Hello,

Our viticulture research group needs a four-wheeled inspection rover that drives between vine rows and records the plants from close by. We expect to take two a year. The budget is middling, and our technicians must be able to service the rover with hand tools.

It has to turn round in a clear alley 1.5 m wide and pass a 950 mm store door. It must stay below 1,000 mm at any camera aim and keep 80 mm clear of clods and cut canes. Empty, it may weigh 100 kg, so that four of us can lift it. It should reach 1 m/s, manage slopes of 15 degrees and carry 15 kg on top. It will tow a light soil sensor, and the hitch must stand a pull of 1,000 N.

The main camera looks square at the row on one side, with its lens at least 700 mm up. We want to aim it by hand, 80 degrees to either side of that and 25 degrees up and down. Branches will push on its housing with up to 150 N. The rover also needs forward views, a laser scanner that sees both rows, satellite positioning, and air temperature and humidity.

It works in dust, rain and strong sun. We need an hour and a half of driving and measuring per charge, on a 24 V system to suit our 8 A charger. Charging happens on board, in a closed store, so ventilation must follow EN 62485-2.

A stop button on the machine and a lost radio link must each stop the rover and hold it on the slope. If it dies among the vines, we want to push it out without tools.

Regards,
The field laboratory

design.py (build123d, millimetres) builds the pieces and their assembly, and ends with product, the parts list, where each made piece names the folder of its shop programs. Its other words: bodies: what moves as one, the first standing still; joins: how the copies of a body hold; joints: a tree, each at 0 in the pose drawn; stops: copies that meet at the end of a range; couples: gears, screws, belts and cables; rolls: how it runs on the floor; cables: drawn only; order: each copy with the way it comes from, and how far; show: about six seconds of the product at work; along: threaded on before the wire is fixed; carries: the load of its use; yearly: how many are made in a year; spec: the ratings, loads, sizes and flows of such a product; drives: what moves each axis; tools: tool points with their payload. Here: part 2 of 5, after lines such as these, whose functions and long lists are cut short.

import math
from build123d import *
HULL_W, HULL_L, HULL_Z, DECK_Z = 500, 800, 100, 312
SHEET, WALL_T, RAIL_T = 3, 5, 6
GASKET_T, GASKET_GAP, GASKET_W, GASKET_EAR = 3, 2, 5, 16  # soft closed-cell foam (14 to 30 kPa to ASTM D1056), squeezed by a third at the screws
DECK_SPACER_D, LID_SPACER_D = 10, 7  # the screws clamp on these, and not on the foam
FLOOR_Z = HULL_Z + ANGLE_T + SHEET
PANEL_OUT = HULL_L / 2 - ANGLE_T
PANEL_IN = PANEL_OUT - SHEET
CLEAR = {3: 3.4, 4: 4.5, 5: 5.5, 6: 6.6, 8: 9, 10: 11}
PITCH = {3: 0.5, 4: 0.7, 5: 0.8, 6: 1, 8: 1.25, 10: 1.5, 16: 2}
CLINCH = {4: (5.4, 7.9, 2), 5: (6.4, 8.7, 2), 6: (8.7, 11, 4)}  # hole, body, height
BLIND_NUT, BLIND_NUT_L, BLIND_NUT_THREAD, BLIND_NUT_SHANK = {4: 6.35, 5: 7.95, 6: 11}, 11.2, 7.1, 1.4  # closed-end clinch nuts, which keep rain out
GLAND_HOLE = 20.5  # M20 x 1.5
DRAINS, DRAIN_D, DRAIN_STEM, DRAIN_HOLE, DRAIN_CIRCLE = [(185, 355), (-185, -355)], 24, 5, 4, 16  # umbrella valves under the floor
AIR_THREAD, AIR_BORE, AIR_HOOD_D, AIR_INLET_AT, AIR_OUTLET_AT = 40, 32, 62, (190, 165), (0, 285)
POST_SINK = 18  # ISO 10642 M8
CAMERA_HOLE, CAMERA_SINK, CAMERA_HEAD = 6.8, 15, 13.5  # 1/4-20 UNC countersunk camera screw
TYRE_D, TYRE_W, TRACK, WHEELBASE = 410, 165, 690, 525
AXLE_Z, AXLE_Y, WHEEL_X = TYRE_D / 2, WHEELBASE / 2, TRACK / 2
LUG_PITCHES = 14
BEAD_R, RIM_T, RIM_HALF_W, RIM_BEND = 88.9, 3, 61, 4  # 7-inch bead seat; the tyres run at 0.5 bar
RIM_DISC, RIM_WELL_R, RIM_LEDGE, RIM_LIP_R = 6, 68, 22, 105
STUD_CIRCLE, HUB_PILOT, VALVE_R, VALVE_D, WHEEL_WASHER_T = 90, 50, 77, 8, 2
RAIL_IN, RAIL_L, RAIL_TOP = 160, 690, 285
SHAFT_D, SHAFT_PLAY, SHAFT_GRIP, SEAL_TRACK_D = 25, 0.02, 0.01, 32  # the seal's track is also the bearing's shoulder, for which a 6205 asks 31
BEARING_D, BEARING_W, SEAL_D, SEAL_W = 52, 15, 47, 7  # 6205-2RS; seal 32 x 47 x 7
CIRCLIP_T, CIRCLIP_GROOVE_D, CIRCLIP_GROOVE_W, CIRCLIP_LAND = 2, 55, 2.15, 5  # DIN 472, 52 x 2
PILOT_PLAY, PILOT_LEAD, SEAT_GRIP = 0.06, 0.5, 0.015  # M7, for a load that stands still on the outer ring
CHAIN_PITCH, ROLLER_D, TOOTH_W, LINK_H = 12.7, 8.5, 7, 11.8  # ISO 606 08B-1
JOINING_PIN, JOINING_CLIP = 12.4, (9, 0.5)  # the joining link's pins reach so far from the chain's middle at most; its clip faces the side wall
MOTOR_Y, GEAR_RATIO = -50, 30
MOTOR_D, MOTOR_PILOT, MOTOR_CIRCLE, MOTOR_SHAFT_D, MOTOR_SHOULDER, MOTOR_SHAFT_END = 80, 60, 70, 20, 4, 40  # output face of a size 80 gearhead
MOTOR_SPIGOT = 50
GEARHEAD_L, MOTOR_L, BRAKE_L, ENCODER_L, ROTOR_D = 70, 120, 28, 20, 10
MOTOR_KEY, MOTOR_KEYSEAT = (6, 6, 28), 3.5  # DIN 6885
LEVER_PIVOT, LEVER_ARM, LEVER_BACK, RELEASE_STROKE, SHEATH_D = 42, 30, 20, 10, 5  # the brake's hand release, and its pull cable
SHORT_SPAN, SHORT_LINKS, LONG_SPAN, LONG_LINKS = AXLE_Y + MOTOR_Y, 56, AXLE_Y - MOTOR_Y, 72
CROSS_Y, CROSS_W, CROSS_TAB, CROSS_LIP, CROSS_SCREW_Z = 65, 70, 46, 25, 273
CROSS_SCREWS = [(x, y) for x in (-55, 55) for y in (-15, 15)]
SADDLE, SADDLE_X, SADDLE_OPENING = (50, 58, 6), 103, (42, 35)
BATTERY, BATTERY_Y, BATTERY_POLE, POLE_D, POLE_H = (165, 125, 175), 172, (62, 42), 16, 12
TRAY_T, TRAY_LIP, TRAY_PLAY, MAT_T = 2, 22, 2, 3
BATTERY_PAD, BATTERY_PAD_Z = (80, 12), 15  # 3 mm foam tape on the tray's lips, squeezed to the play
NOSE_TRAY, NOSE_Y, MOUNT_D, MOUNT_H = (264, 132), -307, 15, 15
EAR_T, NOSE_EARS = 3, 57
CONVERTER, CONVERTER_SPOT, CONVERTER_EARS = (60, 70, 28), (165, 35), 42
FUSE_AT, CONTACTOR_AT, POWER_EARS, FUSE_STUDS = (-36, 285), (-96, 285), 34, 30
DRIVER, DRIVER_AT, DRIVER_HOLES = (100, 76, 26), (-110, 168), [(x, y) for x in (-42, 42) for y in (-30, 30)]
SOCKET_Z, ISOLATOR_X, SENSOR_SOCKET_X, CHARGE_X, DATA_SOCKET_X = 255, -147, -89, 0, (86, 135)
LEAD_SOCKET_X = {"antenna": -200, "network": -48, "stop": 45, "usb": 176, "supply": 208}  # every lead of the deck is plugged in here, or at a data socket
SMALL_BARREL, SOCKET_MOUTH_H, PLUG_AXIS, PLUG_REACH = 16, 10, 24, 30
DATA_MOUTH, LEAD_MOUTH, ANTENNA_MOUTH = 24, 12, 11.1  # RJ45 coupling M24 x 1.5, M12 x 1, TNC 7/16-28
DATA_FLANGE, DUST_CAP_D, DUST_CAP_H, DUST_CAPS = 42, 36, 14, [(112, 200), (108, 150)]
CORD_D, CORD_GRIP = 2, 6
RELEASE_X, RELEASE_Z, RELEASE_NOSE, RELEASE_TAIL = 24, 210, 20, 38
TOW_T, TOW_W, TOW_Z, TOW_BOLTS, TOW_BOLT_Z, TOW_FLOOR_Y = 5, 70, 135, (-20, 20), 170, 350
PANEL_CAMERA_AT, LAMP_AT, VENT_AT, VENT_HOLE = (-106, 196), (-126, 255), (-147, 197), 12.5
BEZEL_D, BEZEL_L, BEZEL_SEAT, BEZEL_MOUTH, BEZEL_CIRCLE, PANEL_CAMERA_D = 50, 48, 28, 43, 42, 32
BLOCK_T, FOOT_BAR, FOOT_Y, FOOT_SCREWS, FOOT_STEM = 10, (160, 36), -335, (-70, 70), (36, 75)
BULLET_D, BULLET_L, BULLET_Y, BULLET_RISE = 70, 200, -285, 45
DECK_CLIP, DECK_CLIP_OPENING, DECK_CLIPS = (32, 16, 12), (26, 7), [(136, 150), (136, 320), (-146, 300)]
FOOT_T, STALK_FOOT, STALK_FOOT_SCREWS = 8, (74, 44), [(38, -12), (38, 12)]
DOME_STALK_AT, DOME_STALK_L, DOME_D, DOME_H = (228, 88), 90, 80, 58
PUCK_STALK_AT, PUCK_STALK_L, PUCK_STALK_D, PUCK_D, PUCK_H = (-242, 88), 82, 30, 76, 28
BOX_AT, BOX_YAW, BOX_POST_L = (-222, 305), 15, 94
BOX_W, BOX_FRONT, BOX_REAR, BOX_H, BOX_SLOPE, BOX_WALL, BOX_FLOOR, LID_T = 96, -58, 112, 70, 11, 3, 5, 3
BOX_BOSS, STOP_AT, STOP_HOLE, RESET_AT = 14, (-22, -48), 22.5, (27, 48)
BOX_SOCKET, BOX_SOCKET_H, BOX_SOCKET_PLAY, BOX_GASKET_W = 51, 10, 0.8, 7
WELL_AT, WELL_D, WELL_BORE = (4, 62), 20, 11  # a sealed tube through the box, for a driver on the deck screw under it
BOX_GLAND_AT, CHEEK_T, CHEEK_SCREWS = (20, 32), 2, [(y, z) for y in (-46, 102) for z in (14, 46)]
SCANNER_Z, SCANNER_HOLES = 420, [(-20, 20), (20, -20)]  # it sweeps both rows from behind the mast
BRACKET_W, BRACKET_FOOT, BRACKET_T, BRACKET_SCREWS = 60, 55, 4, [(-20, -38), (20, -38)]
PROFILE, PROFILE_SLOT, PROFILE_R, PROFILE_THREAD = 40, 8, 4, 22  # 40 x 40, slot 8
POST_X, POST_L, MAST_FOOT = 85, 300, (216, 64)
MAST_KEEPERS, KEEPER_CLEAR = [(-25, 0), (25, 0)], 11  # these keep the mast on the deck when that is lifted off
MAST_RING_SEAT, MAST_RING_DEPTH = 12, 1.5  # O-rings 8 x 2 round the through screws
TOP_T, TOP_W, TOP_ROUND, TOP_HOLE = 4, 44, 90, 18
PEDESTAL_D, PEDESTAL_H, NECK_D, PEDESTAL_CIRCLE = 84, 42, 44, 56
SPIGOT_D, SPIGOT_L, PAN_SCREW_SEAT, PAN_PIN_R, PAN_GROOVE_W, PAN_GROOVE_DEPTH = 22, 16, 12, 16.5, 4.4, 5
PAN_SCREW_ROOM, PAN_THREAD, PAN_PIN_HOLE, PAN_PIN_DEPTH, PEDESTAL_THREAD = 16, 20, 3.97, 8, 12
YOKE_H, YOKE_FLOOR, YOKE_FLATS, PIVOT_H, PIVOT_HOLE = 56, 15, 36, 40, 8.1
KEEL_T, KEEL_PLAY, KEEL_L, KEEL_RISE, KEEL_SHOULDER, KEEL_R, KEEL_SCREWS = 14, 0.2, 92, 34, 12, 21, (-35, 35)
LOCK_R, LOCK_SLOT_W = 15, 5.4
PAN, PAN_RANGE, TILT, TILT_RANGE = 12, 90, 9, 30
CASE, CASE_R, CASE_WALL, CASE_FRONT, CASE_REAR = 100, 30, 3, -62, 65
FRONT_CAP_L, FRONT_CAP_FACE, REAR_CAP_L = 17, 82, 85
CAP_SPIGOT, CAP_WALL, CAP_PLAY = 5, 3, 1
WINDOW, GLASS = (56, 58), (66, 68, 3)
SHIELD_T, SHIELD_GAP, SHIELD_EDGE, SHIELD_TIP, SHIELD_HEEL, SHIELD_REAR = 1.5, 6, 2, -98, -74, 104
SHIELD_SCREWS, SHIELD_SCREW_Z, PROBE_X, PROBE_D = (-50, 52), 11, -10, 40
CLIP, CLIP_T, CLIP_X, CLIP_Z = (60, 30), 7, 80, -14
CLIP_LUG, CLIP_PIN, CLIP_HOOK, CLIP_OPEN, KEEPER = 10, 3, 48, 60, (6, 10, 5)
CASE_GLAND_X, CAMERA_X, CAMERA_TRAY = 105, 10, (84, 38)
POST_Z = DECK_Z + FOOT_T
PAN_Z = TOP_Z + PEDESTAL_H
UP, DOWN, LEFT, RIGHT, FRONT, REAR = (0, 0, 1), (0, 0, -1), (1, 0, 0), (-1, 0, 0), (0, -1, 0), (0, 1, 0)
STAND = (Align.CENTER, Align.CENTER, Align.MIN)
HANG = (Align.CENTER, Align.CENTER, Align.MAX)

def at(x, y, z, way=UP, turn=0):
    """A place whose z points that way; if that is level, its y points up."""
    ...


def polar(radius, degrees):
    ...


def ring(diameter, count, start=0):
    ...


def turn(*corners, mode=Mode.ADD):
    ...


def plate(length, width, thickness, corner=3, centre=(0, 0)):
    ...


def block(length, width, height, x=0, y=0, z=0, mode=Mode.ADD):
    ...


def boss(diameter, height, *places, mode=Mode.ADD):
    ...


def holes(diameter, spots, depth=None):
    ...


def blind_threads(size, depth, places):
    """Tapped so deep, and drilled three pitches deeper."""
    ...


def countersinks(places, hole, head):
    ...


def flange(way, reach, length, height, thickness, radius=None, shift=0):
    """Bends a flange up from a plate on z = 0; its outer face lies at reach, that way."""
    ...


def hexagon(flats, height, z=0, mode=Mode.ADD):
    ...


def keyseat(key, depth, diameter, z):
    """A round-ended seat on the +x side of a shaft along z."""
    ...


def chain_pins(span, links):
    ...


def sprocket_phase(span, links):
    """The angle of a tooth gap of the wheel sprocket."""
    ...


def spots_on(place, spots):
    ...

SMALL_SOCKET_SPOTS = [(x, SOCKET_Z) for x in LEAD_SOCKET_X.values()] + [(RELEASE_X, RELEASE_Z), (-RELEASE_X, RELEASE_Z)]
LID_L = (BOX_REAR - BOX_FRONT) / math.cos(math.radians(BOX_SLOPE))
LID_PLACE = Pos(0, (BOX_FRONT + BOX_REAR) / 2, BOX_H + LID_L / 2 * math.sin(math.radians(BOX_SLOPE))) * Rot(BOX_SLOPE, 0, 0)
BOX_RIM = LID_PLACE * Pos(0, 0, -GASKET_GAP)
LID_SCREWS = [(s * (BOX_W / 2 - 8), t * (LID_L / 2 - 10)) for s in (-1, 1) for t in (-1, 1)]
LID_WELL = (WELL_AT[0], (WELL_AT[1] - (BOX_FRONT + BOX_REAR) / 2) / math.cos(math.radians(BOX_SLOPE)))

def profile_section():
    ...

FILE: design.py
def slotted_post(length):
    with BuildPart() as post:
        extrude(profile_section(), length)
        holes(8, [(0, 0, 0), (0, 0, length)], PROFILE_THREAD)
    return post.part


def make_mast_post():
    return slotted_post(POST_L)


def make_dome_stalk():
    return slotted_post(DOME_STALK_L)


def make_box_post():
    return slotted_post(BOX_POST_L)


def make_puck_stalk():
    with BuildPart() as stalk:
        turn((0, 0), (PUCK_STALK_D, 0, 0.5), (PUCK_STALK_D, PUCK_STALK_L, 0.5), (0, PUCK_STALK_L))
        blind_threads(8, PROFILE_THREAD, [(0, 0, 0), (0, 0, PUCK_STALK_L)])
    return stalk.part


def make_switch_box():
    """Open at its sloping top; the origin is on the post's screw. A socket round the post takes a blow on the button. All pilot holes are blind."""
    length, middle, tall = BOX_REAR - BOX_FRONT, (BOX_FRONT + BOX_REAR) / 2, BOX_H + 40
    with BuildPart() as box:
        plate(BOX_W, length, tall, corner=4, centre=(0, middle))
        block(BOX_W - 2 * BOX_WALL, length - 2 * BOX_WALL, tall, y=middle, z=BOX_FLOOR, mode=Mode.SUBTRACT)
        for x, y in spots_on(BOX_RIM, LID_SCREWS):
            block(BOX_BOSS, BOX_BOSS + 2, tall, x=x, y=y)
        boss(WELL_D, tall, WELL_AT)
        split(bisect_by=Plane(BOX_RIM), keep=Keep.BOTTOM)
        block(BOX_W - 20, 12, 8, y=BOX_FRONT - 5, z=BOX_H - 38)  # grip rail
        block(BOX_SOCKET, BOX_SOCKET, BOX_SOCKET_H, z=-BOX_SOCKET_H)
        block(PROFILE + BOX_SOCKET_PLAY, PROFILE + BOX_SOCKET_PLAY, BOX_SOCKET_H, z=-BOX_SOCKET_H, mode=Mode.SUBTRACT)
        holes(2.8, [BOX_RIM * Pos(*spot) for spot in LID_SCREWS], 12)
        holes(2.8, [at(-BOX_W / 2, y, z, RIGHT) for y, z in CHEEK_SCREWS], 12)
        holes(WELL_BORE, [WELL_AT])
        holes(CLEAR[8], [(0, 0)], 2 * BOX_FLOOR)
        holes(GLAND_HOLE, [at(BOX_W / 2, *BOX_GLAND_AT, LEFT)], 2 * BOX_WALL)
    return box.part


def make_box_gasket():
    with BuildPart() as gasket:
        with BuildSketch():
            RectangleRounded(BOX_W, LID_L, 4)
            RectangleRounded(BOX_W - 2 * BOX_GASKET_W, LID_L - 2 * (BOX_BOSS + 4), 2, mode=Mode.SUBTRACT)
            RectangleRounded(BOX_W - 2 * (BOX_BOSS + 1), LID_L - 2 * BOX_GASKET_W, 2, mode=Mode.SUBTRACT)
            with Locations(LID_WELL):
                Circle(WELL_D / 2)
                Rectangle(BOX_W / 2, BOX_GASKET_W, align=(Align.MAX, Align.CENTER))
        extrude(amount=GASKET_T)
        holes(LID_SPACER_D, LID_SCREWS)
        holes(WELL_BORE + 1, [LID_WELL])
    return gasket.part


def make_box_lid():
    with BuildPart() as lid:
        plate(BOX_W, LID_L, LID_T, corner=4)
        holes(4, LID_SCREWS)
        holes(STOP_HOLE, [STOP_AT])
        holes(SMALL_BARREL + 0.5, [RESET_AT])
        holes(WELL_BORE + 1, [LID_WELL])
    return lid.part


def make_box_cheek():
    """Covers the box's outer side, over the tyre; x runs forward and y up."""
    rise = (BOX_REAR - BOX_FRONT) * math.tan(math.radians(BOX_SLOPE))
    with BuildPart() as cheek:
        with BuildSketch() as outline:
            Polygon((-BOX_REAR, 0), (-BOX_FRONT, 0), (-BOX_FRONT, BOX_H), (-BOX_REAR, BOX_H + rise), align=None)
            fillet(outline.vertices(), 3)
        extrude(amount=CHEEK_T)
        holes(4, [(-y, z) for y, z in CHEEK_SCREWS])
    return cheek.part


BRACKET_HOLES = [at(x, 0, SCANNER_Z - DECK_Z - y, REAR) for x, y in SCANNER_HOLES]


def make_scanner_bracket():
    """Stands on the deck's rear edge, which is y = 0. The scanner's beam turns behind it, and its blind quarter points down"""
    bend = 2 * BRACKET_T
    with BuildPart() as bracket:
        block(BRACKET_W, BRACKET_FOOT - bend, BRACKET_T, y=-(BRACKET_FOOT + bend) / 2)
        flange(REAR, 0, BRACKET_W, SCANNER_Z - DECK_Z + BRACKET_W / 2, BRACKET_T)
        holes(CLEAR[5], BRACKET_SCREWS)
        holes(CLEAR[3], BRACKET_HOLES, bend)
    return bracket.part


# ================================================================ mast and camera head
def make_mast_foot():
    with BuildPart() as foot:
        plate(*MAST_FOOT, FOOT_T, corner=6)
        holes(CLEAR[6], CROSS_SCREWS)
        holes(MAST_RING_SEAT, CROSS_SCREWS, MAST_RING_DEPTH)
        holes(CLEAR[5], MAST_KEEPERS)
        countersinks([at(x, 0, 0, DOWN) for x in (-POST_X, POST_X)], CLEAR[8], POST_SINK)
    return foot.part


def make_mast_top():
    with BuildPart() as top:
        with BuildSketch():
            RectangleRounded(2 * POST_X + TOP_W, TOP_W, 5)
            Circle(TOP_ROUND / 2)
        extrude(amount=TOP_T)
        holes(CLEAR[8], [(-POST_X, 0), (POST_X, 0)])
        holes(CLEAR[5], ring(PEDESTAL_CIRCLE, 3, 90))
        holes(TOP_HOLE, [(0, 0)])
    return top.part


# Each arc stops short by its pin's play, so that the pin meets the end at the full range.
PAN_ARC = PAN_RANGE - math.degrees((PAN_GROOVE_W - 4) / 2 / PAN_PIN_R)
LOCK_ARC = TILT_RANGE - math.degrees((LOCK_SLOT_W - 5) / 2 / LOCK_R)


def make_pedestal():
    seat = PEDESTAL_H - SPIGOT_L - 0.5
    with BuildPart() as pedestal:
        turn((PAN_SCREW_ROOM, 0, 0.5), (PEDESTAL_D, 0, 0.5), (PEDESTAL_D, 8), (PEDESTAL_D - 12, 20), (NECK_D + 4, PEDESTAL_H - 8), (NECK_D, PEDESTAL_H - 4), (NECK_D, PEDESTAL_H, 0.5),
             (SPIGOT_D, PEDESTAL_H, 0.5), (SPIGOT_D, seat), (CLEAR[8], seat), (CLEAR[8], PAN_SCREW_SEAT), (PAN_SCREW_ROOM, PAN_SCREW_SEAT))
        blind_threads(5, PEDESTAL_THREAD, ring(PEDESTAL_CIRCLE, 3, 90))
        with BuildSketch(Plane.XY.offset(PEDESTAL_H)):
            SlotArc(Edge.make_circle(PAN_PIN_R, start_angle=-PAN_ARC, end_angle=PAN_ARC), PAN_GROOVE_W)
        extrude(amount=PAN_GROOVE_DEPTH, dir=DOWN, mode=Mode.SUBTRACT)
    return pedestal.part


def make_pan_yoke():
    with BuildPart() as yoke:
        turn((0, -SPIGOT_L), (SPIGOT_D - 0.06, -SPIGOT_L, 0.8), (SPIGOT_D - 0.06, 0), (NECK_D, 0, 0.5), (NECK_D, YOKE_H, 3), (0, YOKE_H))
        block(NECK_D + 2, KEEL_T + KEEL_PLAY, YOKE_H, y=KEEL_PLAY / 2, z=YOKE_FLOOR, mode=Mode.SUBTRACT)
        for side in (-1, 1):
            block(NECK_D, 10, YOKE_H, y=side * (YOKE_FLATS / 2 + 5), z=YOKE_FLOOR, mode=Mode.SUBTRACT)
        holes(PIVOT_HOLE, [at(0, 0, PIVOT_H, FRONT)])
        with BuildSketch(Plane.XZ):
            with Locations((0, PIVOT_H)):
                SlotArc(Edge.make_circle(LOCK_R, start_angle=270 - LOCK_ARC, end_angle=270 + LOCK_ARC), LOCK_SLOT_W)
        extrude(amount=NECK_D, dir=FRONT, mode=Mode.SUBTRACT)
        blind_threads(8, PAN_THREAD, [(0, 0, -SPIGOT_L)])
        holes(PAN_PIN_HOLE, [(PAN_PIN_R, 0)], PAN_PIN_DEPTH)
    return yoke.part


def make_tilt_keel():
    """The pivot is the origin, and y points up to the housing."""
    with BuildPart() as keel:
        with BuildSketch() as outline:
            Circle(KEEL_R)
            Rectangle(2 * KEEL_R, KEEL_RISE, align=(Align.CENTER, Align.MIN))
            with Locations((0, KEEL_RISE - KEEL_SHOULDER / 2)):
                Rectangle(KEEL_L, KEEL_SHOULDER)
            fillet([v for v in outline.vertices() if abs(abs(v.X) - KEEL_R) < 0.1 and v.Y > 1], 7)
        extrude(amount=KEEL_T)
        holes(PIVOT_HOLE, [(0, 0)])
        holes(5, [(0, -LOCK_R)])
        holes(CLEAR[6], [at(x, KEEL_RISE, KEEL_T / 2, REAR) for x in KEEL_SCREWS], KEEL_SHOULDER + 1)
    return keel.part


def make_camera_tray():
    with BuildPart() as tray:
        plate(*CAMERA_TRAY, BLOCK_T)
        holes(6, [(x, 0) for x in KEEL_SCREWS])
        countersinks([at(CAMERA_X, 0, 0, DOWN)], CAMERA_HOLE, CAMERA_SINK)
    return tray.part


# ================================================================ bought: camera housing
def case_section(x, side, radius=None):
    with BuildSketch(Plane.YZ.offset(x), mode=Mode.PRIVATE) as section:
        RectangleRounded(side, side, radius or CASE_R - (CASE - side) / 2)
    return section.sketch


CASE_BORE = CASE - 2 * CASE_WALL
CAP_FIT = CASE_BORE - CAP_PLAY
CAP_ROOM = CAP_FIT - 2 * CAP_WALL
REAR_CAP_X = CASE_REAR + GASKET_GAP
CLIP_PIVOT_X = CLIP_X - (CLIP[0] - CLIP_T) / 2
KEEPER_LINE = [(0, CASE / 2 + KEEPER[2]), (-2, CASE / 2 + KEEPER[2]), (-KEEPER[0], CASE / 2 - 1)]
SHIELD_SPOTS = [(x, SHIELD_SCREW_Z) for x in SHIELD_SCREWS]


def both_sides(spots, y):
    return [at(x, side * y, z, (0, side, 0), 90 + 90 * side) for side in (-1, 1) for x, z in spots]


def make_housing_tube():
    """The lens axis is x, and the window lies toward -x. It breathes and drains past the keel's screws, underneath."""
    with BuildPart() as tube:
        extrude(case_section(CASE_FRONT, CASE), CASE_REAR - CASE_FRONT)
        extrude(case_section(CASE_FRONT, CASE_BORE), CASE_REAR - CASE_FRONT, mode=Mode.SUBTRACT)
        holes(CLINCH[4][0], both_sides(SHIELD_SPOTS, CASE / 2) + [at(PROBE_X, -CASE / 2, SHIELD_SCREW_Z, FRONT)], 2 * CASE_WALL)
        holes(CLEAR[6], [(x, 0, -CASE / 2) for x in KEEL_SCREWS], 2 * CASE_WALL)
    return tube.part


def make_front_cap():
    face, brim = CASE_FRONT - FRONT_CAP_L, CASE_FRONT - 2
    with BuildPart() as cap:
        loft([case_section(face, FRONT_CAP_FACE, 12), case_section(brim, CASE)])
        extrude(case_section(brim, CASE), CASE_FRONT - brim)
        extrude(case_section(CASE_FRONT, CAP_FIT), CAP_SPIGOT)
        loft([case_section(face + 6, FRONT_CAP_FACE - 6, 8), case_section(brim, CAP_ROOM)], mode=Mode.SUBTRACT)
        extrude(case_section(brim, CAP_ROOM), CASE_FRONT - brim + CAP_SPIGOT, mode=Mode.SUBTRACT)
        with BuildSketch(Plane.YZ.offset(face)):
            RectangleRounded(*WINDOW, 4)
        extrude(amount=6, mode=Mode.SUBTRACT)
        with BuildSketch(Plane.YZ.offset(face + 2.5)):
            RectangleRounded(GLASS[0] + 2, GLASS[1] + 2, 3)
        extrude(amount=4, mode=Mode.SUBTRACT)
    return cap.part


def make_rear_cap():
    """A loose lip guides it, and it seals on its face. A keeper on each side has a ramp for the latch to ride over."""
    side, length = CASE - CAP_PLAY, CASE_REAR + REAR_CAP_L - REAR_CAP_X
    with BuildPart() as cap:
        extrude(case_section(REAR_CAP_X, side), length)
        fillet(cap.faces().sort_by(Axis.X)[-1].edges(), CASE_R - 2)
        extrude(case_section(REAR_CAP_X, CAP_FIT), -GASKET_GAP - CAP_SPIGOT)
        with BuildPart(mode=Mode.SUBTRACT) as room:
            extrude(case_section(REAR_CAP_X + CAP_WALL, side - 2 * CASE_WALL), length - CAP_WALL - CASE_WALL)
            fillet(room.faces().sort_by(Axis.X)[-1].edges(), CASE_R - 2 - CASE_WALL)
            extrude(case_section(REAR_CAP_X + CAP_WALL, CAP_ROOM), -CAP_WALL - GASKET_GAP - CAP_SPIGOT)
        with BuildSketch(Plane.XY.offset(CLIP_Z)):
            with Locations((CLIP_PIVOT_X + CLIP_HOOK, 0)):
                Polygon(*[(x, s * y) for s in (1, -1) for x, y in KEEPER_LINE[::s]], align=None)
            Rectangle(2 * (CASE_REAR + REAR_CAP_L), side, mode=Mode.SUBTRACT)
        extrude(amount=KEEPER[1] / 2, both=True)
        holes(GLAND_HOLE, [(CASE_GLAND_X, 0, -side / 2)], 2 * CASE_WALL)
    return cap.part


def make_cap_ring():
    """The rear cap's foam gasket, squeezed by a third."""
    with BuildPart() as seal:
        extrude(case_section(CASE_REAR, CASE - CAP_PLAY), GASKET_T)
        extrude(case_section(CASE_REAR, CAP_FIT), GASKET_T, mode=Mode.SUBTRACT)
    return seal.part


def make_clip_base():
    """The lug and pin of a latch, on the housing's side, which is z = 0."""
    with BuildPart() as base:
        block(CLIP_T, CLIP_LUG, CLIP_T)
        boss(CLIP_PIN, 2 * CLIP_LUG, at(0, -CLIP_LUG, CLIP_T / 2, REAR))
    return base.part


def make_cap_clip():
    """The latch's lever, whose pocket hooks behind the cap's keeper; a finger lifts its free end. Its spring isn't drawn"""
    middle, thick = (CLIP[0] - CLIP_T) / 2, CLIP_T - 0.6
    with BuildPart() as clip:
        plate(*CLIP, CLIP_T, corner=8, centre=(middle, 0))
        with BuildSketch(Plane.XZ):
            with Locations((middle, CLIP_T / 2)):
                SlotOverall(CLIP[0] - 0.6, thick)
        extrude(amount=CLIP[1], both=True, mode=Mode.INTERSECT)
        block(2 * CLIP_T, CLIP_LUG + 0.4, CLIP_T, x=-1, mode=Mode.SUBTRACT)
        block(KEEPER[0] + 2, KEEPER[1] + 2, KEEPER[2] + 0.3, x=CLIP_HOOK + 0.05 - KEEPER[0] / 2 - 1, mode=Mode.SUBTRACT)
        holes(CLIP_PIN + 0.1, [at(0, 0, CLIP_T / 2, REAR)])
    return clip.part


SHIELD_TOP = CASE / 2 + SHIELD_GAP + SHIELD_T


def make_sunshield():
    """Drawn upside down: its top lies on z = 0. The sides slant forward to a peak over the window."""
    reach, depth, bend = CASE / 2 + SHIELD_T, SHIELD_TOP - SHIELD_EDGE, CASE_R + SHIELD_T
    length, middle = SHIELD_REAR - SHIELD_TIP, (SHIELD_REAR + SHIELD_TIP) / 2
    with BuildPart() as shield:
        block(length, 2 * (reach - bend), SHIELD_T, x=middle)
        flange(REAR, reach, length, depth, SHIELD_T, CASE_R, shift=middle)
        flange(FRONT, reach, length, depth, SHIELD_T, CASE_R, shift=-middle)
        with BuildSketch(Plane.XZ):
            Polygon((SHIELD_TIP, bend + 1), (SHIELD_HEEL, depth), (SHIELD_TIP, depth), align=None)
        extrude(amount=CASE, both=True, mode=Mode.SUBTRACT)
        holes(CLEAR[4], [at(x, 0, SHIELD_TOP - SHIELD_SCREW_Z, FRONT) for x in SHIELD_SCREWS])
        holes(CLEAR[4], [at(PROBE_X, reach, SHIELD_TOP - SHIELD_SCREW_Z, REAR)], 2 * SHIELD_T)
    return shield.part


# ================================================================ bought: wheels and drive
# Half sections, as (radius, z), from the crown outward. The carcass is round; here it is a row of cones
TYRE_BEAD = [(RIM_LIP_R - 4, RIM_HALF_W), (BEAD_R + 4.7, RIM_HALF_W), (BEAD_R - 0.3, RIM_HALF_W - 5)]
CARCASS = [(196, 12), (193, 30), (187, 47), (177, 62), (165, 73), (151, 80), (137, TYRE_W / 2), (123, 79), (111, 71), *TYRE_BEAD]
TREAD_TOP = [(TYRE_D / 2, 12), (202, 32), (195, 51), (184, 68), (169, 79), (100, 79)]
TYRE_INSIDE = [(191, 12), (183, 44), (162, 69), (137, 77), (114, 67), (BEAD_R + 10, RIM_HALF_W - 8), (BEAD_R - 1, RIM_HALF_W - 8)]


def both_halves(half):
    return [(2 * r, z) for r, z in half] + [(2 * r, -z) for r, z in reversed(half)]


# Tread, as (round the tyre, across it): a swept bar, a shoulder block and a short bar.
TREAD = [
    [(-9, 90), (-7, 50), (20, 7), (62, -3), (64, 8), (28, 17), (7, 54), (6, 90)],
    [(-56, 76), (-55, 50), (-34, 50), (-35, 76)],
    [(-50, 41), (-22, 15), (-14, 24), (-39, 45)]]


def make_tyre():
    with BuildPart() as lugs:
        with BuildSketch(Plane.YZ.offset(-210)):
            for lug in TREAD:
                Polygon(*[(-u, v) for u, v in reversed(lug)], align=None)
        extrude(amount=52, dir=LEFT)
        for k in range(-3, 4):
            with BuildSketch(Plane.XZ.rotated((0, 0, 180 + k * 90 / LUG_PITCHES))):
                Polygon(*[(d / 2, z) for d, z in both_halves(TREAD_TOP)], align=None)
            extrude(amount=150, both=True, mode=Mode.INTERSECT)
    pair = [lugs.part, Rot(0, 0, 180 / LUG_PITCHES) * lugs.part.mirror(Plane.XY)]
    with BuildPart() as tyre:
        turn(*both_halves(CARCASS))
        with PolarLocations(0, LUG_PITCHES):
            add(pair)
        turn(*both_halves(TYRE_INSIDE), mode=Mode.SUBTRACT)
    return tyre.part


# The tyre's side of the rim, from the middle outward: well, ledge, bead seat, flange, lip.
RIM_LINE = [(RIM_WELL_R, RIM_LEDGE), (BEAD_R, RIM_LEDGE), (BEAD_R, RIM_HALF_W), (RIM_LIP_R - 4, RIM_HALF_W), (RIM_LIP_R + 1, RIM_HALF_W + 7)]


def make_rim():
    """One piece with a drop centre; the middle of its disc is z = 0."""
    well = 2 * RIM_WELL_R - RIM_T
    with BuildPart() as rim:
        with BuildSketch(Plane.XZ):
            with BuildLine():
                FilletPolyline(*[(r, -z) for r, z in reversed(RIM_LINE)], *RIM_LINE, radius=RIM_BEND)
                offset(amount=RIM_T, side=Side.LEFT)
            make_face()
        revolve(axis=Axis.Z)
        turn((HUB_PILOT, -RIM_DISC / 2, 0.5), (well, -RIM_DISC / 2), (well, RIM_DISC / 2), (HUB_PILOT, RIM_DISC / 2))
        holes(CLEAR[10], ring(STUD_CIRCLE, 4))
        holes(VALVE_D, [(VALVE_R, 0, RIM_LEDGE)], 2 * RIM_T)
    return rim.part


def make_tyre_valve():
    with BuildPart() as valve:
        turn((0, -2), (VALVE_D + 2, -2), (VALVE_D + 2, 0), (VALVE_D, 0), (VALVE_D, RIM_T), (VALVE_D + 2, RIM_T), (VALVE_D - 1, 24), (VALVE_D, 24), (VALVE_D, 34, 1), (0, 34))
    return valve.part


def roller_chain(span, links, side):
    """The joining link's clip lies on that side in z."""
    pins = [(p.real, p.imag) for p in chain_pins(span, links)]
    pairs = list(zip(pins, pins[1:] + pins[:1]))
    with BuildPart() as chain:
        for first, (face, height) in enumerate(((3.9, LINK_H), (5.6, LINK_H - 1))):
            with BuildSketch(Plane.XY.offset(face), Plane.XY.offset(-face - 1.5)):
                add([SlotCenterPoint((Vector(a) + Vector(b)) / 2, b, height, mode=Mode.PRIVATE) for a, b in pairs[first::2]])
            extrude(amount=1.5)
        boss(ROLLER_D, 9, *[(x, y, -4.5) for x, y in pins])
        boss(4.4, 16.4, *[(x, y, -8.2) for x, y in pins])
        a, b = pairs[1]
        boss(4.4, JOINING_PIN, *[at(x, y, 0, (0, 0, side)) for x, y in (a, b)])
        with BuildSketch(Plane.XY.offset(7.1 * side)):
            SlotCenterPoint((Vector(a) + Vector(b)) / 2, b, JOINING_CLIP[0])
        extrude(amount=JOINING_CLIP[1] * side)
    return chain.part


def make_short_chain():
    return roller_chain(SHORT_SPAN, SHORT_LINKS, -1)


def make_long_chain():
    return roller_chain(LONG_SPAN, LONG_LINKS, 1)


# Gearhead, motor, brake and encoder share one origin: the gearhead's mounting face, with the shaft along +z.
MOTOR_START = -GEARHEAD_L - MOTOR_L
BRAKE_START = MOTOR_START - BRAKE_L
FLANGE_SCREWS, BRAKE_SCREWS, ENCODER_SCREWS = ring(94, 4, 45), ring(64, 3, 30), [(-25, 0), (25, 0)]
MOTOR_KEY_Z = (MOTOR_SHOULDER + MOTOR_SHAFT_END) / 2
LEVER_Z, BRAKE_SOCKET = MOTOR_START - LEVER_BACK, Rot(0, 0, -50) * Pos(0, 40, BRAKE_START + 3)


def square_flange(z, thickness):
    with BuildSketch(Plane.XY.offset(z), mode=Mode.PRIVATE) as sketch:
        RectangleRounded(MOTOR_D + 2, MOTOR_D + 2, 8)
    extrude(sketch.sketch, thickness)


def make_gearhead():
    pilot = MOTOR_PILOT - PILOT_PLAY
    with BuildPart() as case:
        turn((0, -GEARHEAD_L), (MOTOR_D, -GEARHEAD_L), (MOTOR_D, 0, 1), (pilot, 0), (pilot, 3, 0.5), (0, 3))
        square_flange(-GEARHEAD_L, 12)
        turn((0, -GEARHEAD_L), (MOTOR_SPIGOT, -GEARHEAD_L), (MOTOR_SPIGOT, -62), (60, -62), (60, -24), (25.1, -24), (25.1, 3), (0, 3), mode=Mode.SUBTRACT)
        holes(6, ring(MOTOR_CIRCLE, 4, 45), 14)
        holes(5, [(x, y, -GEARHEAD_L) for x, y in FLANGE_SCREWS], 12)
    return case.part


def make_gearhead_sun():
    with BuildPart() as sun:
        turn((ROTOR_D, 4 - GEARHEAD_L), (22, 4 - GEARHEAD_L), (22, -62), (13.8, -62), (13.8, -44.2), (0, -44.2), (0, -48), (ROTOR_D, -48))
    return sun.part


def make_gearhead_output():
    shaft = MOTOR_SHAFT_D - SHAFT_PLAY
    with BuildPart() as output:
        turn((0, -44), (14, -44), (14, -61.8), (56, -61.8), (56, -24.2), (25, -24.2), (25, MOTOR_SHOULDER), (shaft, MOTOR_SHOULDER), (shaft, MOTOR_SHAFT_END, 0.8), (0, MOTOR_SHAFT_END))
        keyseat(MOTOR_KEY, MOTOR_KEYSEAT, MOTOR_SHAFT_D, MOTOR_KEY_Z)
        holes(6, [(0, 0, MOTOR_SHAFT_END)], 16)
    return output.part


def make_motor_stator():
    face, pilot = -GEARHEAD_L, MOTOR_SPIGOT - PILOT_PLAY
    with BuildPart() as stator:
        turn((0, MOTOR_START), (MOTOR_D, MOTOR_START, 2), (MOTOR_D, MOTOR_START + 14), (MOTOR_D - 3, MOTOR_START + 14), (MOTOR_D - 3, face), (pilot, face), (pilot, face + 2.5, 0.5), (0, face + 2.5))
        square_flange(face - 8, 8)
        block(30, 18, 24, y=-MOTOR_D / 2 - 4, z=MOTOR_START + 16)  # two-pole socket
        boss(55, MOTOR_L - 22, (0, 0, MOTOR_START + 12), mode=Mode.SUBTRACT)
        holes(ROTOR_D + 0.1, [(0, 0)])
        holes(CLEAR[5], FLANGE_SCREWS)
        holes(4, [(x, y, MOTOR_START) for x, y in BRAKE_SCREWS], 9)
    return stator.part


def make_motor_rotor():
    face = -GEARHEAD_L
    with BuildPart() as rotor:
        turn((0, BRAKE_START - 14), (ROTOR_D, BRAKE_START - 14, 0.5), (ROTOR_D, MOTOR_START + 12.2), (28, MOTOR_START + 12.2), (28, MOTOR_START + 32), (54, MOTOR_START + 32),
             (54, face - 18), (16, face - 18), (16, face - 10.2), (ROTOR_D, face - 10.2), (ROTOR_D, -48, 0.5), (0, -48))
    return rotor.part


def make_brake():
    with BuildPart() as brake:
        turn((12, BRAKE_START), (74, BRAKE_START, 1), (74, MOTOR_START, 1), (24, MOTOR_START), (24, MOTOR_START - 3), (54, MOTOR_START - 3), (54, MOTOR_START - 9), (24, MOTOR_START - 9),
             (24, MOTOR_START - 14), (12, MOTOR_START - 14))
        block(8, 12, 8, y=LEVER_PIVOT - 2, z=LEVER_Z - 4)  # the lever's lug and pin
        boss(4, 16, at(-8, LEVER_PIVOT, LEVER_Z, LEFT))
        block(12, LEVER_ARM + 14, 3, y=LEVER_PIVOT + LEVER_ARM / 2 - 1, z=MOTOR_START - 4)  # the sheath's abutment
        with Locations(BRAKE_SOCKET):
            Box(14, 14, 12, align=STAND)
        holes(SHEATH_D + 0.2, [(0, LEVER_PIVOT + LEVER_ARM, MOTOR_START)])
        holes(CLEAR[4], [(x, y, BRAKE_START) for x, y in BRAKE_SCREWS])
        holes(3, [(x, y, BRAKE_START) for x, y in ENCODER_SCREWS], 7)
    return brake.part


def make_brake_lever():
    """Its pivot is the x axis. Pulled toward +z, it draws the armature off the disc and opens the brake's switch."""
    with BuildPart() as lever:
        with BuildSketch(Plane.YZ):
            with Locations((3, 0)):
                SlotOverall(14, 8)
        extrude(amount=7.5, both=True)
        block(8.2, 12, 10, y=0.5, z=-5, mode=Mode.SUBTRACT)
        block(8, LEVER_ARM - 4, 4, y=LEVER_ARM / 2 + 6, z=-2)
        holes(4.1, [at(0, 0, 0, LEFT)])
    return lever.part


RELEASE_COLLAR = 12 - RELEASE_TAIL


def make_release_sleeve():
    """The panel's outer face is z = 0. The knob's collar runs in its chamber"""
    start, end = RELEASE_COLLAR, RELEASE_COLLAR + 3 + RELEASE_STROKE
    with BuildPart() as piece:
        hexagon(20, 4)
        turn((0, -RELEASE_TAIL), (8, -RELEASE_TAIL), (8, start - 4), (12, start - 4), (12, -12), (SMALL_BARREL, -12), (SMALL_BARREL, 0), (12, 0), (12, RELEASE_NOSE, 1), (0, RELEASE_NOSE))
        boss(9, end - start, (0, 0, start), mode=Mode.SUBTRACT)
        holes(6.1, [(0, 0)])
    return piece.part


def make_release_knob():
    """Pulled, it lets the brake go; a quarter turn locks it there. The lock isn't drawn"""
    start, neck = RELEASE_COLLAR, RELEASE_NOSE + 2
    with BuildPart() as knob:
        turn((0, start), (8.8, start), (8.8, start + 3), (6, start + 3), (6, neck), (14, neck), (14, neck + 10), (32, neck + 10, 2), (32, neck + 20, 3), (0, neck + 20))
    return knob.part


def make_brake_disc():
    with BuildPart() as disc:
        turn((ROTOR_D, MOTOR_START - 13), (22, MOTOR_START - 13), (22, MOTOR_START - 8.8), (52, MOTOR_START - 8.8), (52, MOTOR_START - 3.2), (22, MOTOR_START - 3.2), (22, MOTOR_START - 1), (ROTOR_D, MOTOR_START - 1))
    return disc.part


def make_encoder():
    with BuildPart() as encoder:
        turn((0, BRAKE_START - ENCODER_L), (42, BRAKE_START - ENCODER_L, 2), (42, BRAKE_START), (0, BRAKE_START))
        with BuildSketch(Plane.XY.offset(BRAKE_START - EAR_T)):
            SlotCenterToCenter(2 * ENCODER_SCREWS[1][0], 9)
        extrude(amount=EAR_T)
        block(16, 14, 10, y=24, z=BRAKE_START - 15)  # socket
        boss(32, 13, (0, 0, BRAKE_START - 16), mode=Mode.SUBTRACT)
        holes(12, [(0, 0, BRAKE_START)], 4)
        holes(CLEAR[3], [(x, y, BRAKE_START) for x, y in ENCODER_SCREWS])
    return encoder.part


def make_encoder_disc():
    with BuildPart() as disc:
        turn((ROTOR_D, BRAKE_START - 12), (16, BRAKE_START - 12), (16, BRAKE_START - 5), (30, BRAKE_START - 5), (30, BRAKE_START - 3.5), (ROTOR_D, BRAKE_START - 3.5))
    return disc.part


def bearing_ring(seat, race, width, corner):
    with BuildPart() as piece:
        turn((seat, 0, corner), (race, 0), (race, width), (seat, width, corner))
    return piece.part


def make_circlip():
    """As it lies in its groove."""
    with BuildPart() as clip:
        with BuildSketch():
            Circle(CIRCLIP_GROOVE_D / 2)
            with Locations((0.8, 0)):
                Circle(CIRCLIP_GROOVE_D / 2 - 3.9, mode=Mode.SUBTRACT)
            with Locations(*[polar(22.5, angle) for angle in (-24, 24)]):
                Circle(3.3)
                Circle(1.25, mode=Mode.SUBTRACT)
            with Locations((CIRCLIP_GROOVE_D / 2, 0)):
                Rectangle(16, 13, mode=Mode.SUBTRACT)
        extrude(amount=CIRCLIP_T)
    return clip.part


def make_shaft_seal():
    with BuildPart() as seal:
        turn((SEAL_TRACK_D - 0.6, 0.5), (SEAL_TRACK_D - 0.6, 2), (SEAL_TRACK_D + 3, 4), (SEAL_TRACK_D, 6), (SEAL_TRACK_D, SEAL_W), (SEAL_D, SEAL_W, 0.5), (SEAL_D, 0, 0.5),
             (SEAL_D - 4, 0), (SEAL_D - 4, 5), (SEAL_TRACK_D + 7, 5), (SEAL_TRACK_D + 5, 0.5))
    return seal.part


def parallel_key(key):
    """Lies along z, and stands on x = 0."""
    with BuildPart() as piece:
        with BuildSketch(Plane.YZ):
            SlotOverall(key[2], key[0], rotation=90)
        extrude(amount=key[1])
    return piece.part

# ================================================================ bought: electrics and sensors
def cased_unit(size, ears, sockets=(), fins=0):
    """A case on z = 0 with an ear at each end in y, and sockets (x, y, width) on top."""
    with BuildPart() as unit:
        plate(*size, corner=4)
        plate(16, 2 * ears + 12, EAR_T)
        holes(CLEAR[4], [(0, -ears), (0, ears)])
        if fins:
            with Locations((0, -size[1] / 2, size[2])), GridLocations(size[0] / (fins + 1), 0, fins, 1):
                Box(4, size[1] * 0.6, 8, align=(Align.CENTER, Align.MIN, Align.MAX), mode=Mode.SUBTRACT)
        for x, y, width in sockets:
            block(width, 12, SOCKET_H, x, y, size[2])
    return unit.part


SOCKET_H = 8
COMPUTER_SOCKETS = [(x, 34, 12) for x in (-48, -32, -16, 0, 16, 32, 48)]
SWITCH_SOCKETS = [(x, y, 14) for y in (-36, -12, 12, 36) for x in (-20, 0, 20)][:10]
RADIO_SOCKETS = [(-14, 36, 8), (12, 12, 14), (-14, 12, 8)]
BRANCH_SOCKETS = [(12, -12, 8), (12, 12, 8), (0, 12, 8), (0, -12, 8), (-12, -12, 8), (-12, 12, 8)]  # in and out of charging, logic and precharge
SAFETY_SOCKETS = [(0, y, 14) for y in (-30, -10, 10, 30)]  # driver's enable, contactor's mirror contact, board, buttons
CONVERTER_SOCKETS = [(x, 22, 10) for x in (-20, -8, 4, 16)]


def make_battery_pad():
    with BuildPart() as pad:
        block(*BATTERY_PAD, TRAY_PLAY)
    return pad.part


def make_battery():
    length, width, height = BATTERY
    with BuildPart() as battery:
        plate(length, width, height - 20, corner=5)
        with BuildSketch(Plane.XY.offset(height - 20)):
            RectangleRounded(length + 1, width + 1, 6)
        extrude(amount=20)
        boss(POLE_D, POLE_H, *[(s * BATTERY_POLE[0], BATTERY_POLE[1], height) for s in (-1, 1)])
    return battery.part


def make_terminal_cover():
    """A soft boot that grips the pole; the cable leaves it toward +x."""
    with BuildPart() as cover:
        turn((0, 0), (POLE_D - 0.1, 0), (POLE_D - 0.1, 1 - POLE_H, 0.5), (24, 1 - POLE_H), (24, 3, 2), (0, 3))
        block(14, 8, POLE_H - 2, x=7, z=-POLE_H, mode=Mode.SUBTRACT)
    return cover.part


def make_cable_saddle():
    """Hangs from its adhesive pad, whose upper edge is the origin."""
    width, height, thickness = SADDLE
    with BuildPart() as saddle:
        plate(width, height, thickness, corner=6, centre=(0, -height / 2))
        with BuildSketch():
            with Locations((0, 3 + SADDLE_OPENING[1] / 2 - height)):
                RectangleRounded(*SADDLE_OPENING, 3)
        extrude(amount=thickness, mode=Mode.SUBTRACT)
    return saddle.part


def make_fuse_holder():
    with BuildPart() as holder:
        plate(28, 54, 22)
        plate(16, 2 * POWER_EARS + 12, EAR_T)
        holes(CLEAR[4], [(0, -POWER_EARS), (0, POWER_EARS)])
        block(12, 16, 8, z=22)
        boss(10, 12, (0, -FUSE_STUDS / 2, 22), (0, FUSE_STUDS / 2, 22))
    return holder.part


def make_contactor():
    with BuildPart() as contactor:
        turn((0, 0), (50, 0), (50, 56, 3), (0, 56))
        plate(16, 2 * POWER_EARS + 12, EAR_T)
        holes(CLEAR[4], [(0, -POWER_EARS), (0, POWER_EARS)])
        boss(10, 12, (-13, 0, 56), (13, 0, 56))
        for y in (-16, 16):  # coil and mirror contact
            block(12, 10, SOCKET_H, y=y, z=56)
    return contactor.part


DRIVER_POLES = [-40 + 16 * k for k in range(6)]  # right motor 2, battery + and -, left motor 2
DRIVER_SOCKETS = (0, 38)  # serial line and enable


def make_motor_driver():
    width, height, depth = DRIVER
    with BuildPart() as driver:
        plate(width, height, 10)
        block(width - 6, height - 26, depth - 10, y=-10, z=10)
        with Locations((0, -14, depth)), GridLocations(8, 0, 10, 1):
            Box(4, 44, 10, align=HANG, mode=Mode.SUBTRACT)
        for x in DRIVER_POLES:
            block(13, 14, 14, x, height / 2 - 14, 10)
        for x in DRIVER_SOCKETS:
            block(14, 8, SOCKET_H, x, 11, depth)
        holes(4, DRIVER_HOLES, 8)
    return driver.part


def make_rubber_mount():
    with BuildPart() as mount:
        turn((0, 0), (MOUNT_D, 0), (MOUNT_D, 2), (MOUNT_D - 2, MOUNT_H / 2), (MOUNT_D, MOUNT_H - 2), (MOUNT_D, MOUNT_H), (0, MOUNT_H))
        holes(4, [(0, 0, 0), (0, 0, MOUNT_H)], 6.5)
    return mount.part


def make_gland():
    with BuildPart() as gland:
        hexagon(26, 5)
        turn((0, -10), (20, -10), (20, 8), (27, 8), (27, 20), (19, 28), (0, 28))
        holes(6, [(0, 0)])
    return gland.part


def make_air_plug():
    """Air passes under the hood's skirt and in at four windows of the neck. The gauze in them isn't drawn"""
    neck, top = AIR_BORE + 6, 26
    with BuildPart() as plug:
        hexagon(AIR_THREAD + 6, 5)
        turn((0, -12), (AIR_THREAD, -12), (AIR_THREAD, 0), (neck, 0), (neck, top), (0, top))
        holes(AIR_BORE, [(0, 0)])
        for size in ((AIR_HOOD_D, 16), (16, AIR_HOOD_D)):
            block(*size, 14, z=top - 14, mode=Mode.SUBTRACT)
        turn((0, top), (AIR_HOOD_D - 4, top), (AIR_HOOD_D - 4, 11), (AIR_HOOD_D, 11), (AIR_HOOD_D, top + 3, 2), (0, top + 3))
    return plug.part


def make_drain_valve():
    """A soft umbrella under the floor, whose underside is z = 0: water lifts it from inside, and shuts it from outside."""
    with BuildPart() as valve:
        turn((0, -3), (8, -3), (DRAIN_D, -0.8), (DRAIN_D, 0), (DRAIN_STEM + 0.2, 0), (DRAIN_STEM + 0.2, SHEET), (DRAIN_STEM + 1.4, SHEET), (3, SHEET + 4), (0, SHEET + 4))
    return valve.part


def make_deck_clip():
    with BuildPart() as clip:
        plate(*DECK_CLIP)
        block(DECK_CLIP_OPENING[0], 2 * DECK_CLIP[1], DECK_CLIP_OPENING[1], z=2.5, mode=Mode.SUBTRACT)
    return clip.part


def thin_nut(thread, flats):
    with BuildPart() as nut:
        hexagon(flats, 5)
        holes(thread, [(0, 0)])
    return nut.part


def panel_socket(cap_d, cap_h):
    """A capped socket on an M20 x 1.5 barrel; the panel's outer face is z = 0."""
    with BuildPart() as socket:
        turn((0, -22), (16, -22), (16, -12), (20, -12), (20, 0), (cap_d, 0), (cap_d, 4), (cap_d - 4, 4), (cap_d - 4, cap_h, 4), (0, cap_h))
    return socket.part


def lead_socket(barrel_d, flange_d, mouth):
    """The panel's outer face is z = 0, and a plug's ring screws into its mouth."""
    with BuildPart() as socket:
        turn((0, -22), (barrel_d - 4, -22), (barrel_d - 4, -12), (barrel_d, -12), (barrel_d, 0), (flange_d, 0), (flange_d, 4, 1), (mouth + 4, 4), (mouth + 4, SOCKET_MOUTH_H),
             (mouth, SOCKET_MOUTH_H), (mouth, 2), (0, 2))
    return socket.part


def angled_plug(mouth):
    """Drawn as it sits in its socket; the lead leaves toward +y. Ring and keyed body are one here"""
    ring_end = SOCKET_MOUTH_H + 7
    with BuildPart() as plug:
        turn((0, 3), (mouth, 3, 0.5), (mouth, SOCKET_MOUTH_H), (mouth + 5, SOCKET_MOUTH_H), (mouth + 5, ring_end, 1), (mouth + 2, ring_end), (mouth + 2, PLUG_AXIS + 7, 1), (0, PLUG_AXIS + 7))
        boss(10, PLUG_REACH, at(0, 0, PLUG_AXIS, REAR))
    return plug.part


def make_dust_cap():
    with BuildPart() as cap:
        turn((0, 0), (DUST_CAP_D, 0, 2), (DUST_CAP_D, DUST_CAP_H / 2, 1), (DATA_MOUTH, DUST_CAP_H / 2), (DATA_MOUTH, DUST_CAP_H), (0, DUST_CAP_H))
        holes(CORD_D, [at(0, -DUST_CAP_D / 2, DUST_CAP_H / 4, FRONT)], CORD_GRIP)
    return cap.part


def make_isolator():
    """Goes in from behind; the panel's inner face is z = 0."""
    with BuildPart() as isolator:
        turn((0, -30), (46, -30, 3), (46, 0), (20, 0), (20, 16), (10, 16), (10, 4), (0, 4))
        boss(10, 12, (0, -13, -42), (0, 13, -42))
    return isolator.part


def make_isolator_key():
    with BuildPart() as key:
        boss(10, 14, (0, 0, 0))
        with BuildSketch(Plane.XY.offset(14)) as grip:
            RegularPolygon(26, 3, rotation=90)
            fillet(grip.vertices(), 6)
        extrude(amount=10)
    return key.part


def make_lamp():
    with BuildPart() as lamp:
        turn((0, -22), (16, -22), (16, -12), (20, -12), (20, 0), (27, 0), (27, 6, 2), (12, 6), (12, 3), (0, 3))
    return lamp.part


def make_lamp_lens():
    with BuildPart() as lens:
        turn((0, 0), (12, 0), (12, 6, 2.5), (0, 6))
    return lens.part


def make_vent():
    with BuildPart() as vent:
        turn((4, -10), (12, -10), (12, 5), (15, 5), (15, 12, 2), (0, 12), (0, 8), (4, 8))
        hexagon(16, 5)
    return vent.part


def make_panel_camera():
    with BuildPart() as camera:
        turn((0, -30), (10, -30), (10, -22), (PANEL_CAMERA_D, -22, 1), (PANEL_CAMERA_D, 40, 1), (24, 40), (14, 35), (0, 35))
    return camera.part


def camera_lens(diameter):
    with BuildPart() as lens:
        turn((0, 0), (diameter, 0), (diameter, 1), (diameter / 2, 3), (0, 3.5))
    return lens.part


def make_bullet_camera():
    """The axis is z, the front toward +z; the 1/4-20 boss points to -y."""
    half = BULLET_L / 2
    with BuildPart() as camera:
        turn((0, -half - 10), (14, -half - 10), (14, -half), (BULLET_D, -half, 5), (BULLET_D, half - 6), (0, half - 6))
        boss(26, BULLET_RISE - 30, at(0, -30, 0, FRONT))
        holes(6.35, [at(0, -BULLET_RISE, 0, FRONT)], 9)
    return camera.part


def make_bullet_face():
    with BuildPart() as face:
        turn((0, 0), (BULLET_D, 0), (BULLET_D, 10, 1.5), (60, 10), (56, 3), (38, 3), (38, 8), (30, 8), (26, 2), (0, 2))
        boss(5, 3, *[(x, y, 2) for x, y in ring(47, 12)])  # infrared lamps
    return face.part


def make_mast_camera():
    """The lens axis is x; the 1/4-20 boss stands under the origin."""
    rise = CASE_BORE / 2 - BLOCK_T
    with BuildPart() as camera:
        block(84, 58, 54, x=8, z=-27)
        fillet(camera.edges().filter_by(Axis.X), 5)
        boss(30, 8, at(-34, 0, 0, RIGHT))
        boss(46, 36, at(-42, 0, 0, RIGHT))
        boss(38, 3, at(-75, 0, 0, RIGHT), mode=Mode.SUBTRACT)
        boss(26, rise - 27, (0, 0, -rise))
        block(8, 30, 14, x=54, z=-7)  # sockets
        holes(6.35, [(0, 0, -rise)], 9)
    return camera.part


def make_window():
    with BuildPart() as glass:
        plate(*GLASS, corner=3)
    return glass.part


def make_probe():
    with BuildPart() as probe:
        turn((0, -9), (4, -9), (4, 0), (PROBE_D, 0), (PROBE_D, 10, 3), (0, 10))
    return probe.part


def make_probe_filter():
    with BuildPart() as tip:
        turn((0, 0), (14, 0), (14, 9, 2), (0, 9))
    return tip.part


def make_dome_antenna():
    with BuildPart() as antenna:
        turn((0, -16), (8, -16), (8, 0), (56, 0), (DOME_D, 12), (DOME_D, 20), (0, 20))
        with Locations((0, 0, DOME_H - DOME_D / 2)):
            Sphere(DOME_D / 2 - 1, arc_size1=0, align=STAND)
    return antenna.part


PUCK_SOCKET = (11, 22)  # coaxial, underneath


def make_puck_antenna():
    with BuildPart() as antenna:
        turn((0, -16), (8, -16), (8, 0), (PUCK_D - 22, 0), (PUCK_D, 10), (PUCK_D, PUCK_H), (0, PUCK_H))
        fillet(antenna.edges().sort_by(Axis.Z)[-1], 8)
        boss(9, 16, (*PUCK_SOCKET, -8))
    return antenna.part


def make_scanner():
    with BuildPart() as scanner:
        plate(50, 50, 24, corner=5)
        turn((0, 24), (48, 24), (46, 34), (42, 36), (46, 48), (46, 52), (38, 59), (20, 62), (0, 62))
        holes(3, SCANNER_HOLES, 7)
    return scanner.part


def make_stop_button():
    with BuildPart() as button:
        turn((0, -16), (22, -16), (22, 0), (32, 0), (32, 7), (22, 7), (22, 11), (50, 11), (50, 17), (40, 23), (20, 26), (0, 26))
    return button.part


def make_stop_contacts():
    with BuildPart() as contacts:
        block(34, 38, 46, z=-46)
        holes(22, [(0, 0)], 16)
    return contacts.part


def make_reset_button():
    with BuildPart() as button:
        turn((0, -28), (13, -28), (13, -12), (SMALL_BARREL, -12), (SMALL_BARREL, 0), (20, 0), (20, 3, 1), (13, 3), (13, 4, 0.5), (0, 4))
    return button.part


# ================================================================ bought: fasteners
SOCKET_KEY = {3: 2.5, 4: 3, 5: 4, 6: 5, 8: 6, 10: 8}
CAP_HEAD = {3: 5.5, 4: 7, 5: 8.5, 6: 10, 8: 13, 10: 16}
BUTTON_HEAD = {3: 5.7, 4: 7.6, 5: 9.5, 6: 10.5, 8: 14}
NUT = {6: (10, 5.2, 7), 8: (13, 6.8, 9.2), 10: (16, 8.4, 11.4), 16: (24, 14.8, 19.6)}  # flats, hexagon, overall


def shank(d, length):
    return [(0, -length), (d, -length, min(0.12 * d, 0.6))]


def cap_screw(d, length):
    with BuildPart() as screw:
        turn(*shank(d, length), (d, 0), (CAP_HEAD[d], 0), (CAP_HEAD[d], d, d / 10), (0, d))
        hexagon(SOCKET_KEY[d], d, 0.45 * d, Mode.SUBTRACT)
    return screw.part


def button_screw(d, length):
    head, high = BUTTON_HEAD[d], 0.55 * d
    with BuildPart() as screw:
        turn(*shank(d, length), (d, 0), (head, 0), (head, 0.15 * high), (0.9 * head, 0.4 * high), (0.45 * head, high), (0, high))
        hexagon(0.6 * d, d, 0.3 * high, Mode.SUBTRACT)
    return screw.part


def sunk_screw(d, length, head):
    with BuildPart() as screw:
        turn(*shank(d, length), (d, (d - head) / 2), (head, 0), (0, 0))
        hexagon(0.6 * d, d, -0.4 * d, Mode.SUBTRACT)
    return screw.part


def tapping_screw(length):
    with BuildPart() as screw:
        turn((0, -length), (0.7, -length), (3.5, 2.8 - length), (3.5, 0), (6.6, 0), (6.6, 1.7), (4.5, 2.9), (0, 2.9))
        for size in ((3.6, 0.8), (0.8, 3.6)):
            block(*size, 2, z=1.4, mode=Mode.SUBTRACT)
    return screw.part


def hex_bolt(d, length):
    with BuildPart() as bolt:
        turn(*shank(d, length), (d, 0), (0, 0))
        hexagon(NUT[d][0], 0.64 * d)
    return bolt.part


def threaded_rod(d, length):
    with BuildPart() as rod:
        turn(*shank(d, length), (d, 0), (0, 0))
    return rod.part


def locknut(d):
    flats, body, overall = NUT[d]
    with BuildPart() as nut:
        turn((0, body), (0.94 * flats, body), (0.8 * flats, overall), (0, overall))
        hexagon(flats, body)
        holes(d, [(0, 0)])
    return nut.part


def sleeve(bore, outside, length):
    with BuildPart() as piece:
        turn((bore, 0), (outside, 0), (outside, length), (bore, length))
    return piece.part


def clinch_nut(d):
    hole, body, high = CLINCH[d]
    with BuildPart() as nut:
        turn((d, -0.9), (hole, -0.9), (hole, 0), (body, 0), (body, high), (d, high))
    return nut.part


def blind_nut(d):
    hole, end, floor = CLINCH[d][0], BLIND_NUT_L - BLIND_NUT_SHANK, BLIND_NUT_THREAD - BLIND_NUT_SHANK + PITCH[d]
    with BuildPart() as nut:
        turn((d, -BLIND_NUT_SHANK), (hole, -BLIND_NUT_SHANK), (hole, 0), (BLIND_NUT[d], 0), (BLIND_NUT[d], end, 1), (0, end), (0, floor), (d, floor))
    return nut.part


def plain_nut(d):
    with BuildPart() as nut:
        hexagon(*NUT[d][:2])
        holes(d, [(0, 0)])
    return nut.part


def o_ring(bore, cord):
    with BuildPart() as seal:
        Torus((bore + cord) / 2, cord / 2)
    return seal.part


def rivet(grip):
    with BuildPart() as piece:
        turn((0, 2.4), (4, 1.8), (7, 0), (4, 0), (4, -grip), (7, -grip), (4, -grip - 1.8), (0, -grip - 2.4))
    return piece.part


def dowel(d, length):
    with BuildPart() as pin:
        turn((0, 0), (d, 0, 0.4), (d, length, 0.4), (0, length))
    return pin.part


# ================================================================ where every copy stands
SIDES = [Rot(0, 0, 0), Rot(0, 0, 180)]  # the right side is the left one turned half round
ENDS = SIDES  # and the rear is the front
WHEEL_NAMES = ["left front", "left rear", "right rear", "right front"]


def on_sides(x, spots, way=LEFT, turn=0):
    return [side * at(x, y, AXLE_Z + z, way, turn) for side in SIDES for y, z in spots]


def level(z, spots, way=UP):
    return [at(x, y, z, way) for x, y in spots]


def on(frames, *places):
    return [frame * place for frame in frames for place in places]


def flipped(z=0):
    return Pos(0, 0, z) * Rot(180, 0, 0)


SHORT_PHASE, LONG_PHASE = sprocket_phase(SHORT_SPAN, SHORT_LINKS), sprocket_phase(LONG_SPAN, LONG_LINKS)
AXLES = on(SIDES, at(0, -AXLE_Y, AXLE_Z, LEFT, 180 - SHORT_PHASE), at(0, AXLE_Y, AXLE_Z, LEFT, LONG_PHASE))  # z counts from the hull's middle
MOTORS = on_sides(RAIL_IN, [(MOTOR_Y, 0)])
FRONT_FACE, REAR_FACE = (lambda x, z, y=0: at(x, y - PANEL_OUT, z, FRONT)), (lambda x, z, y=0: at(x, PANEL_OUT - y, z, REAR))
BEZEL = FRONT_FACE(*PANEL_CAMERA_AT)
BLOCK_TOP = DECK_Z + SHEET + BLOCK_T
BULLET = at(0, BULLET_Y, BLOCK_TOP + BULLET_RISE, FRONT)
BOX = at(*BOX_AT, POST_Z + BOX_POST_L, turn=BOX_YAW)
LID = BOX * LID_PLACE
SCANNER = at(0, HULL_L / 2, SCANNER_Z, REAR, 180)
YOKE = at(0, CROSS_Y, PAN_Z, turn=PAN)
PIVOT = YOKE * Pos(0, 0, PIVOT_H) * Rot(0, TILT, 0)
HEAD = PIVOT * Pos(0, 0, KEEL_RISE + CASE / 2)
PROBE = HEAD * at(PROBE_X, -CASE / 2 - SHIELD_T, SHIELD_SCREW_Z, FRONT)
GLAND_PLACES = [BOX * at(BOX_W / 2, *BOX_GLAND_AT, LEFT), HEAD * at(CASE_GLAND_X, 0, (CAP_PLAY - CASE) / 2, DOWN)]
CLIPS = on([HEAD], *both_sides([(CLIP_PIVOT_X, CLIP_Z)], CASE / 2))
AIR_PLUGS = [REAR_FACE(*AIR_INLET_AT), Pos(*AIR_OUTLET_AT, DECK_Z)]
LEAD_SOCKETS = {name: REAR_FACE(x, SOCKET_Z) for name, x in LEAD_SOCKET_X.items()}
ANTENNA_SOCKET, *ROUND_SOCKETS = LEAD_SOCKETS.values()
DATA_SOCKETS = [REAR_FACE(x, SOCKET_Z) for x in DATA_SOCKET_X]
RELEASES = [REAR_FACE(*spot) for spot in SMALL_SOCKET_SPOTS[-2:]]
CONVERTERS = on_sides(RAIL_IN, [CONVERTER_SPOT], RIGHT, 90)
DRIVER_PLACE = at(DRIVER_AT[0], PANEL_IN, DRIVER_AT[1], FRONT)
ISOLATOR = REAR_FACE(ISOLATOR_X, SOCKET_Z, SHEET)
STUDS = ring(STUD_CIRCLE, 4)
FLOOR_UNDER = FLOOR_Z - SHEET
THIN_WASHER = 1  # M5 washers and bonded seals
TOW_HEADS = [REAR_FACE(x, TOW_BOLT_Z, -TOW_T) for x in TOW_BOLTS] + level(FLOOR_UNDER, [(x, TOW_FLOOR_Y) for x in TOW_BOLTS], DOWN)
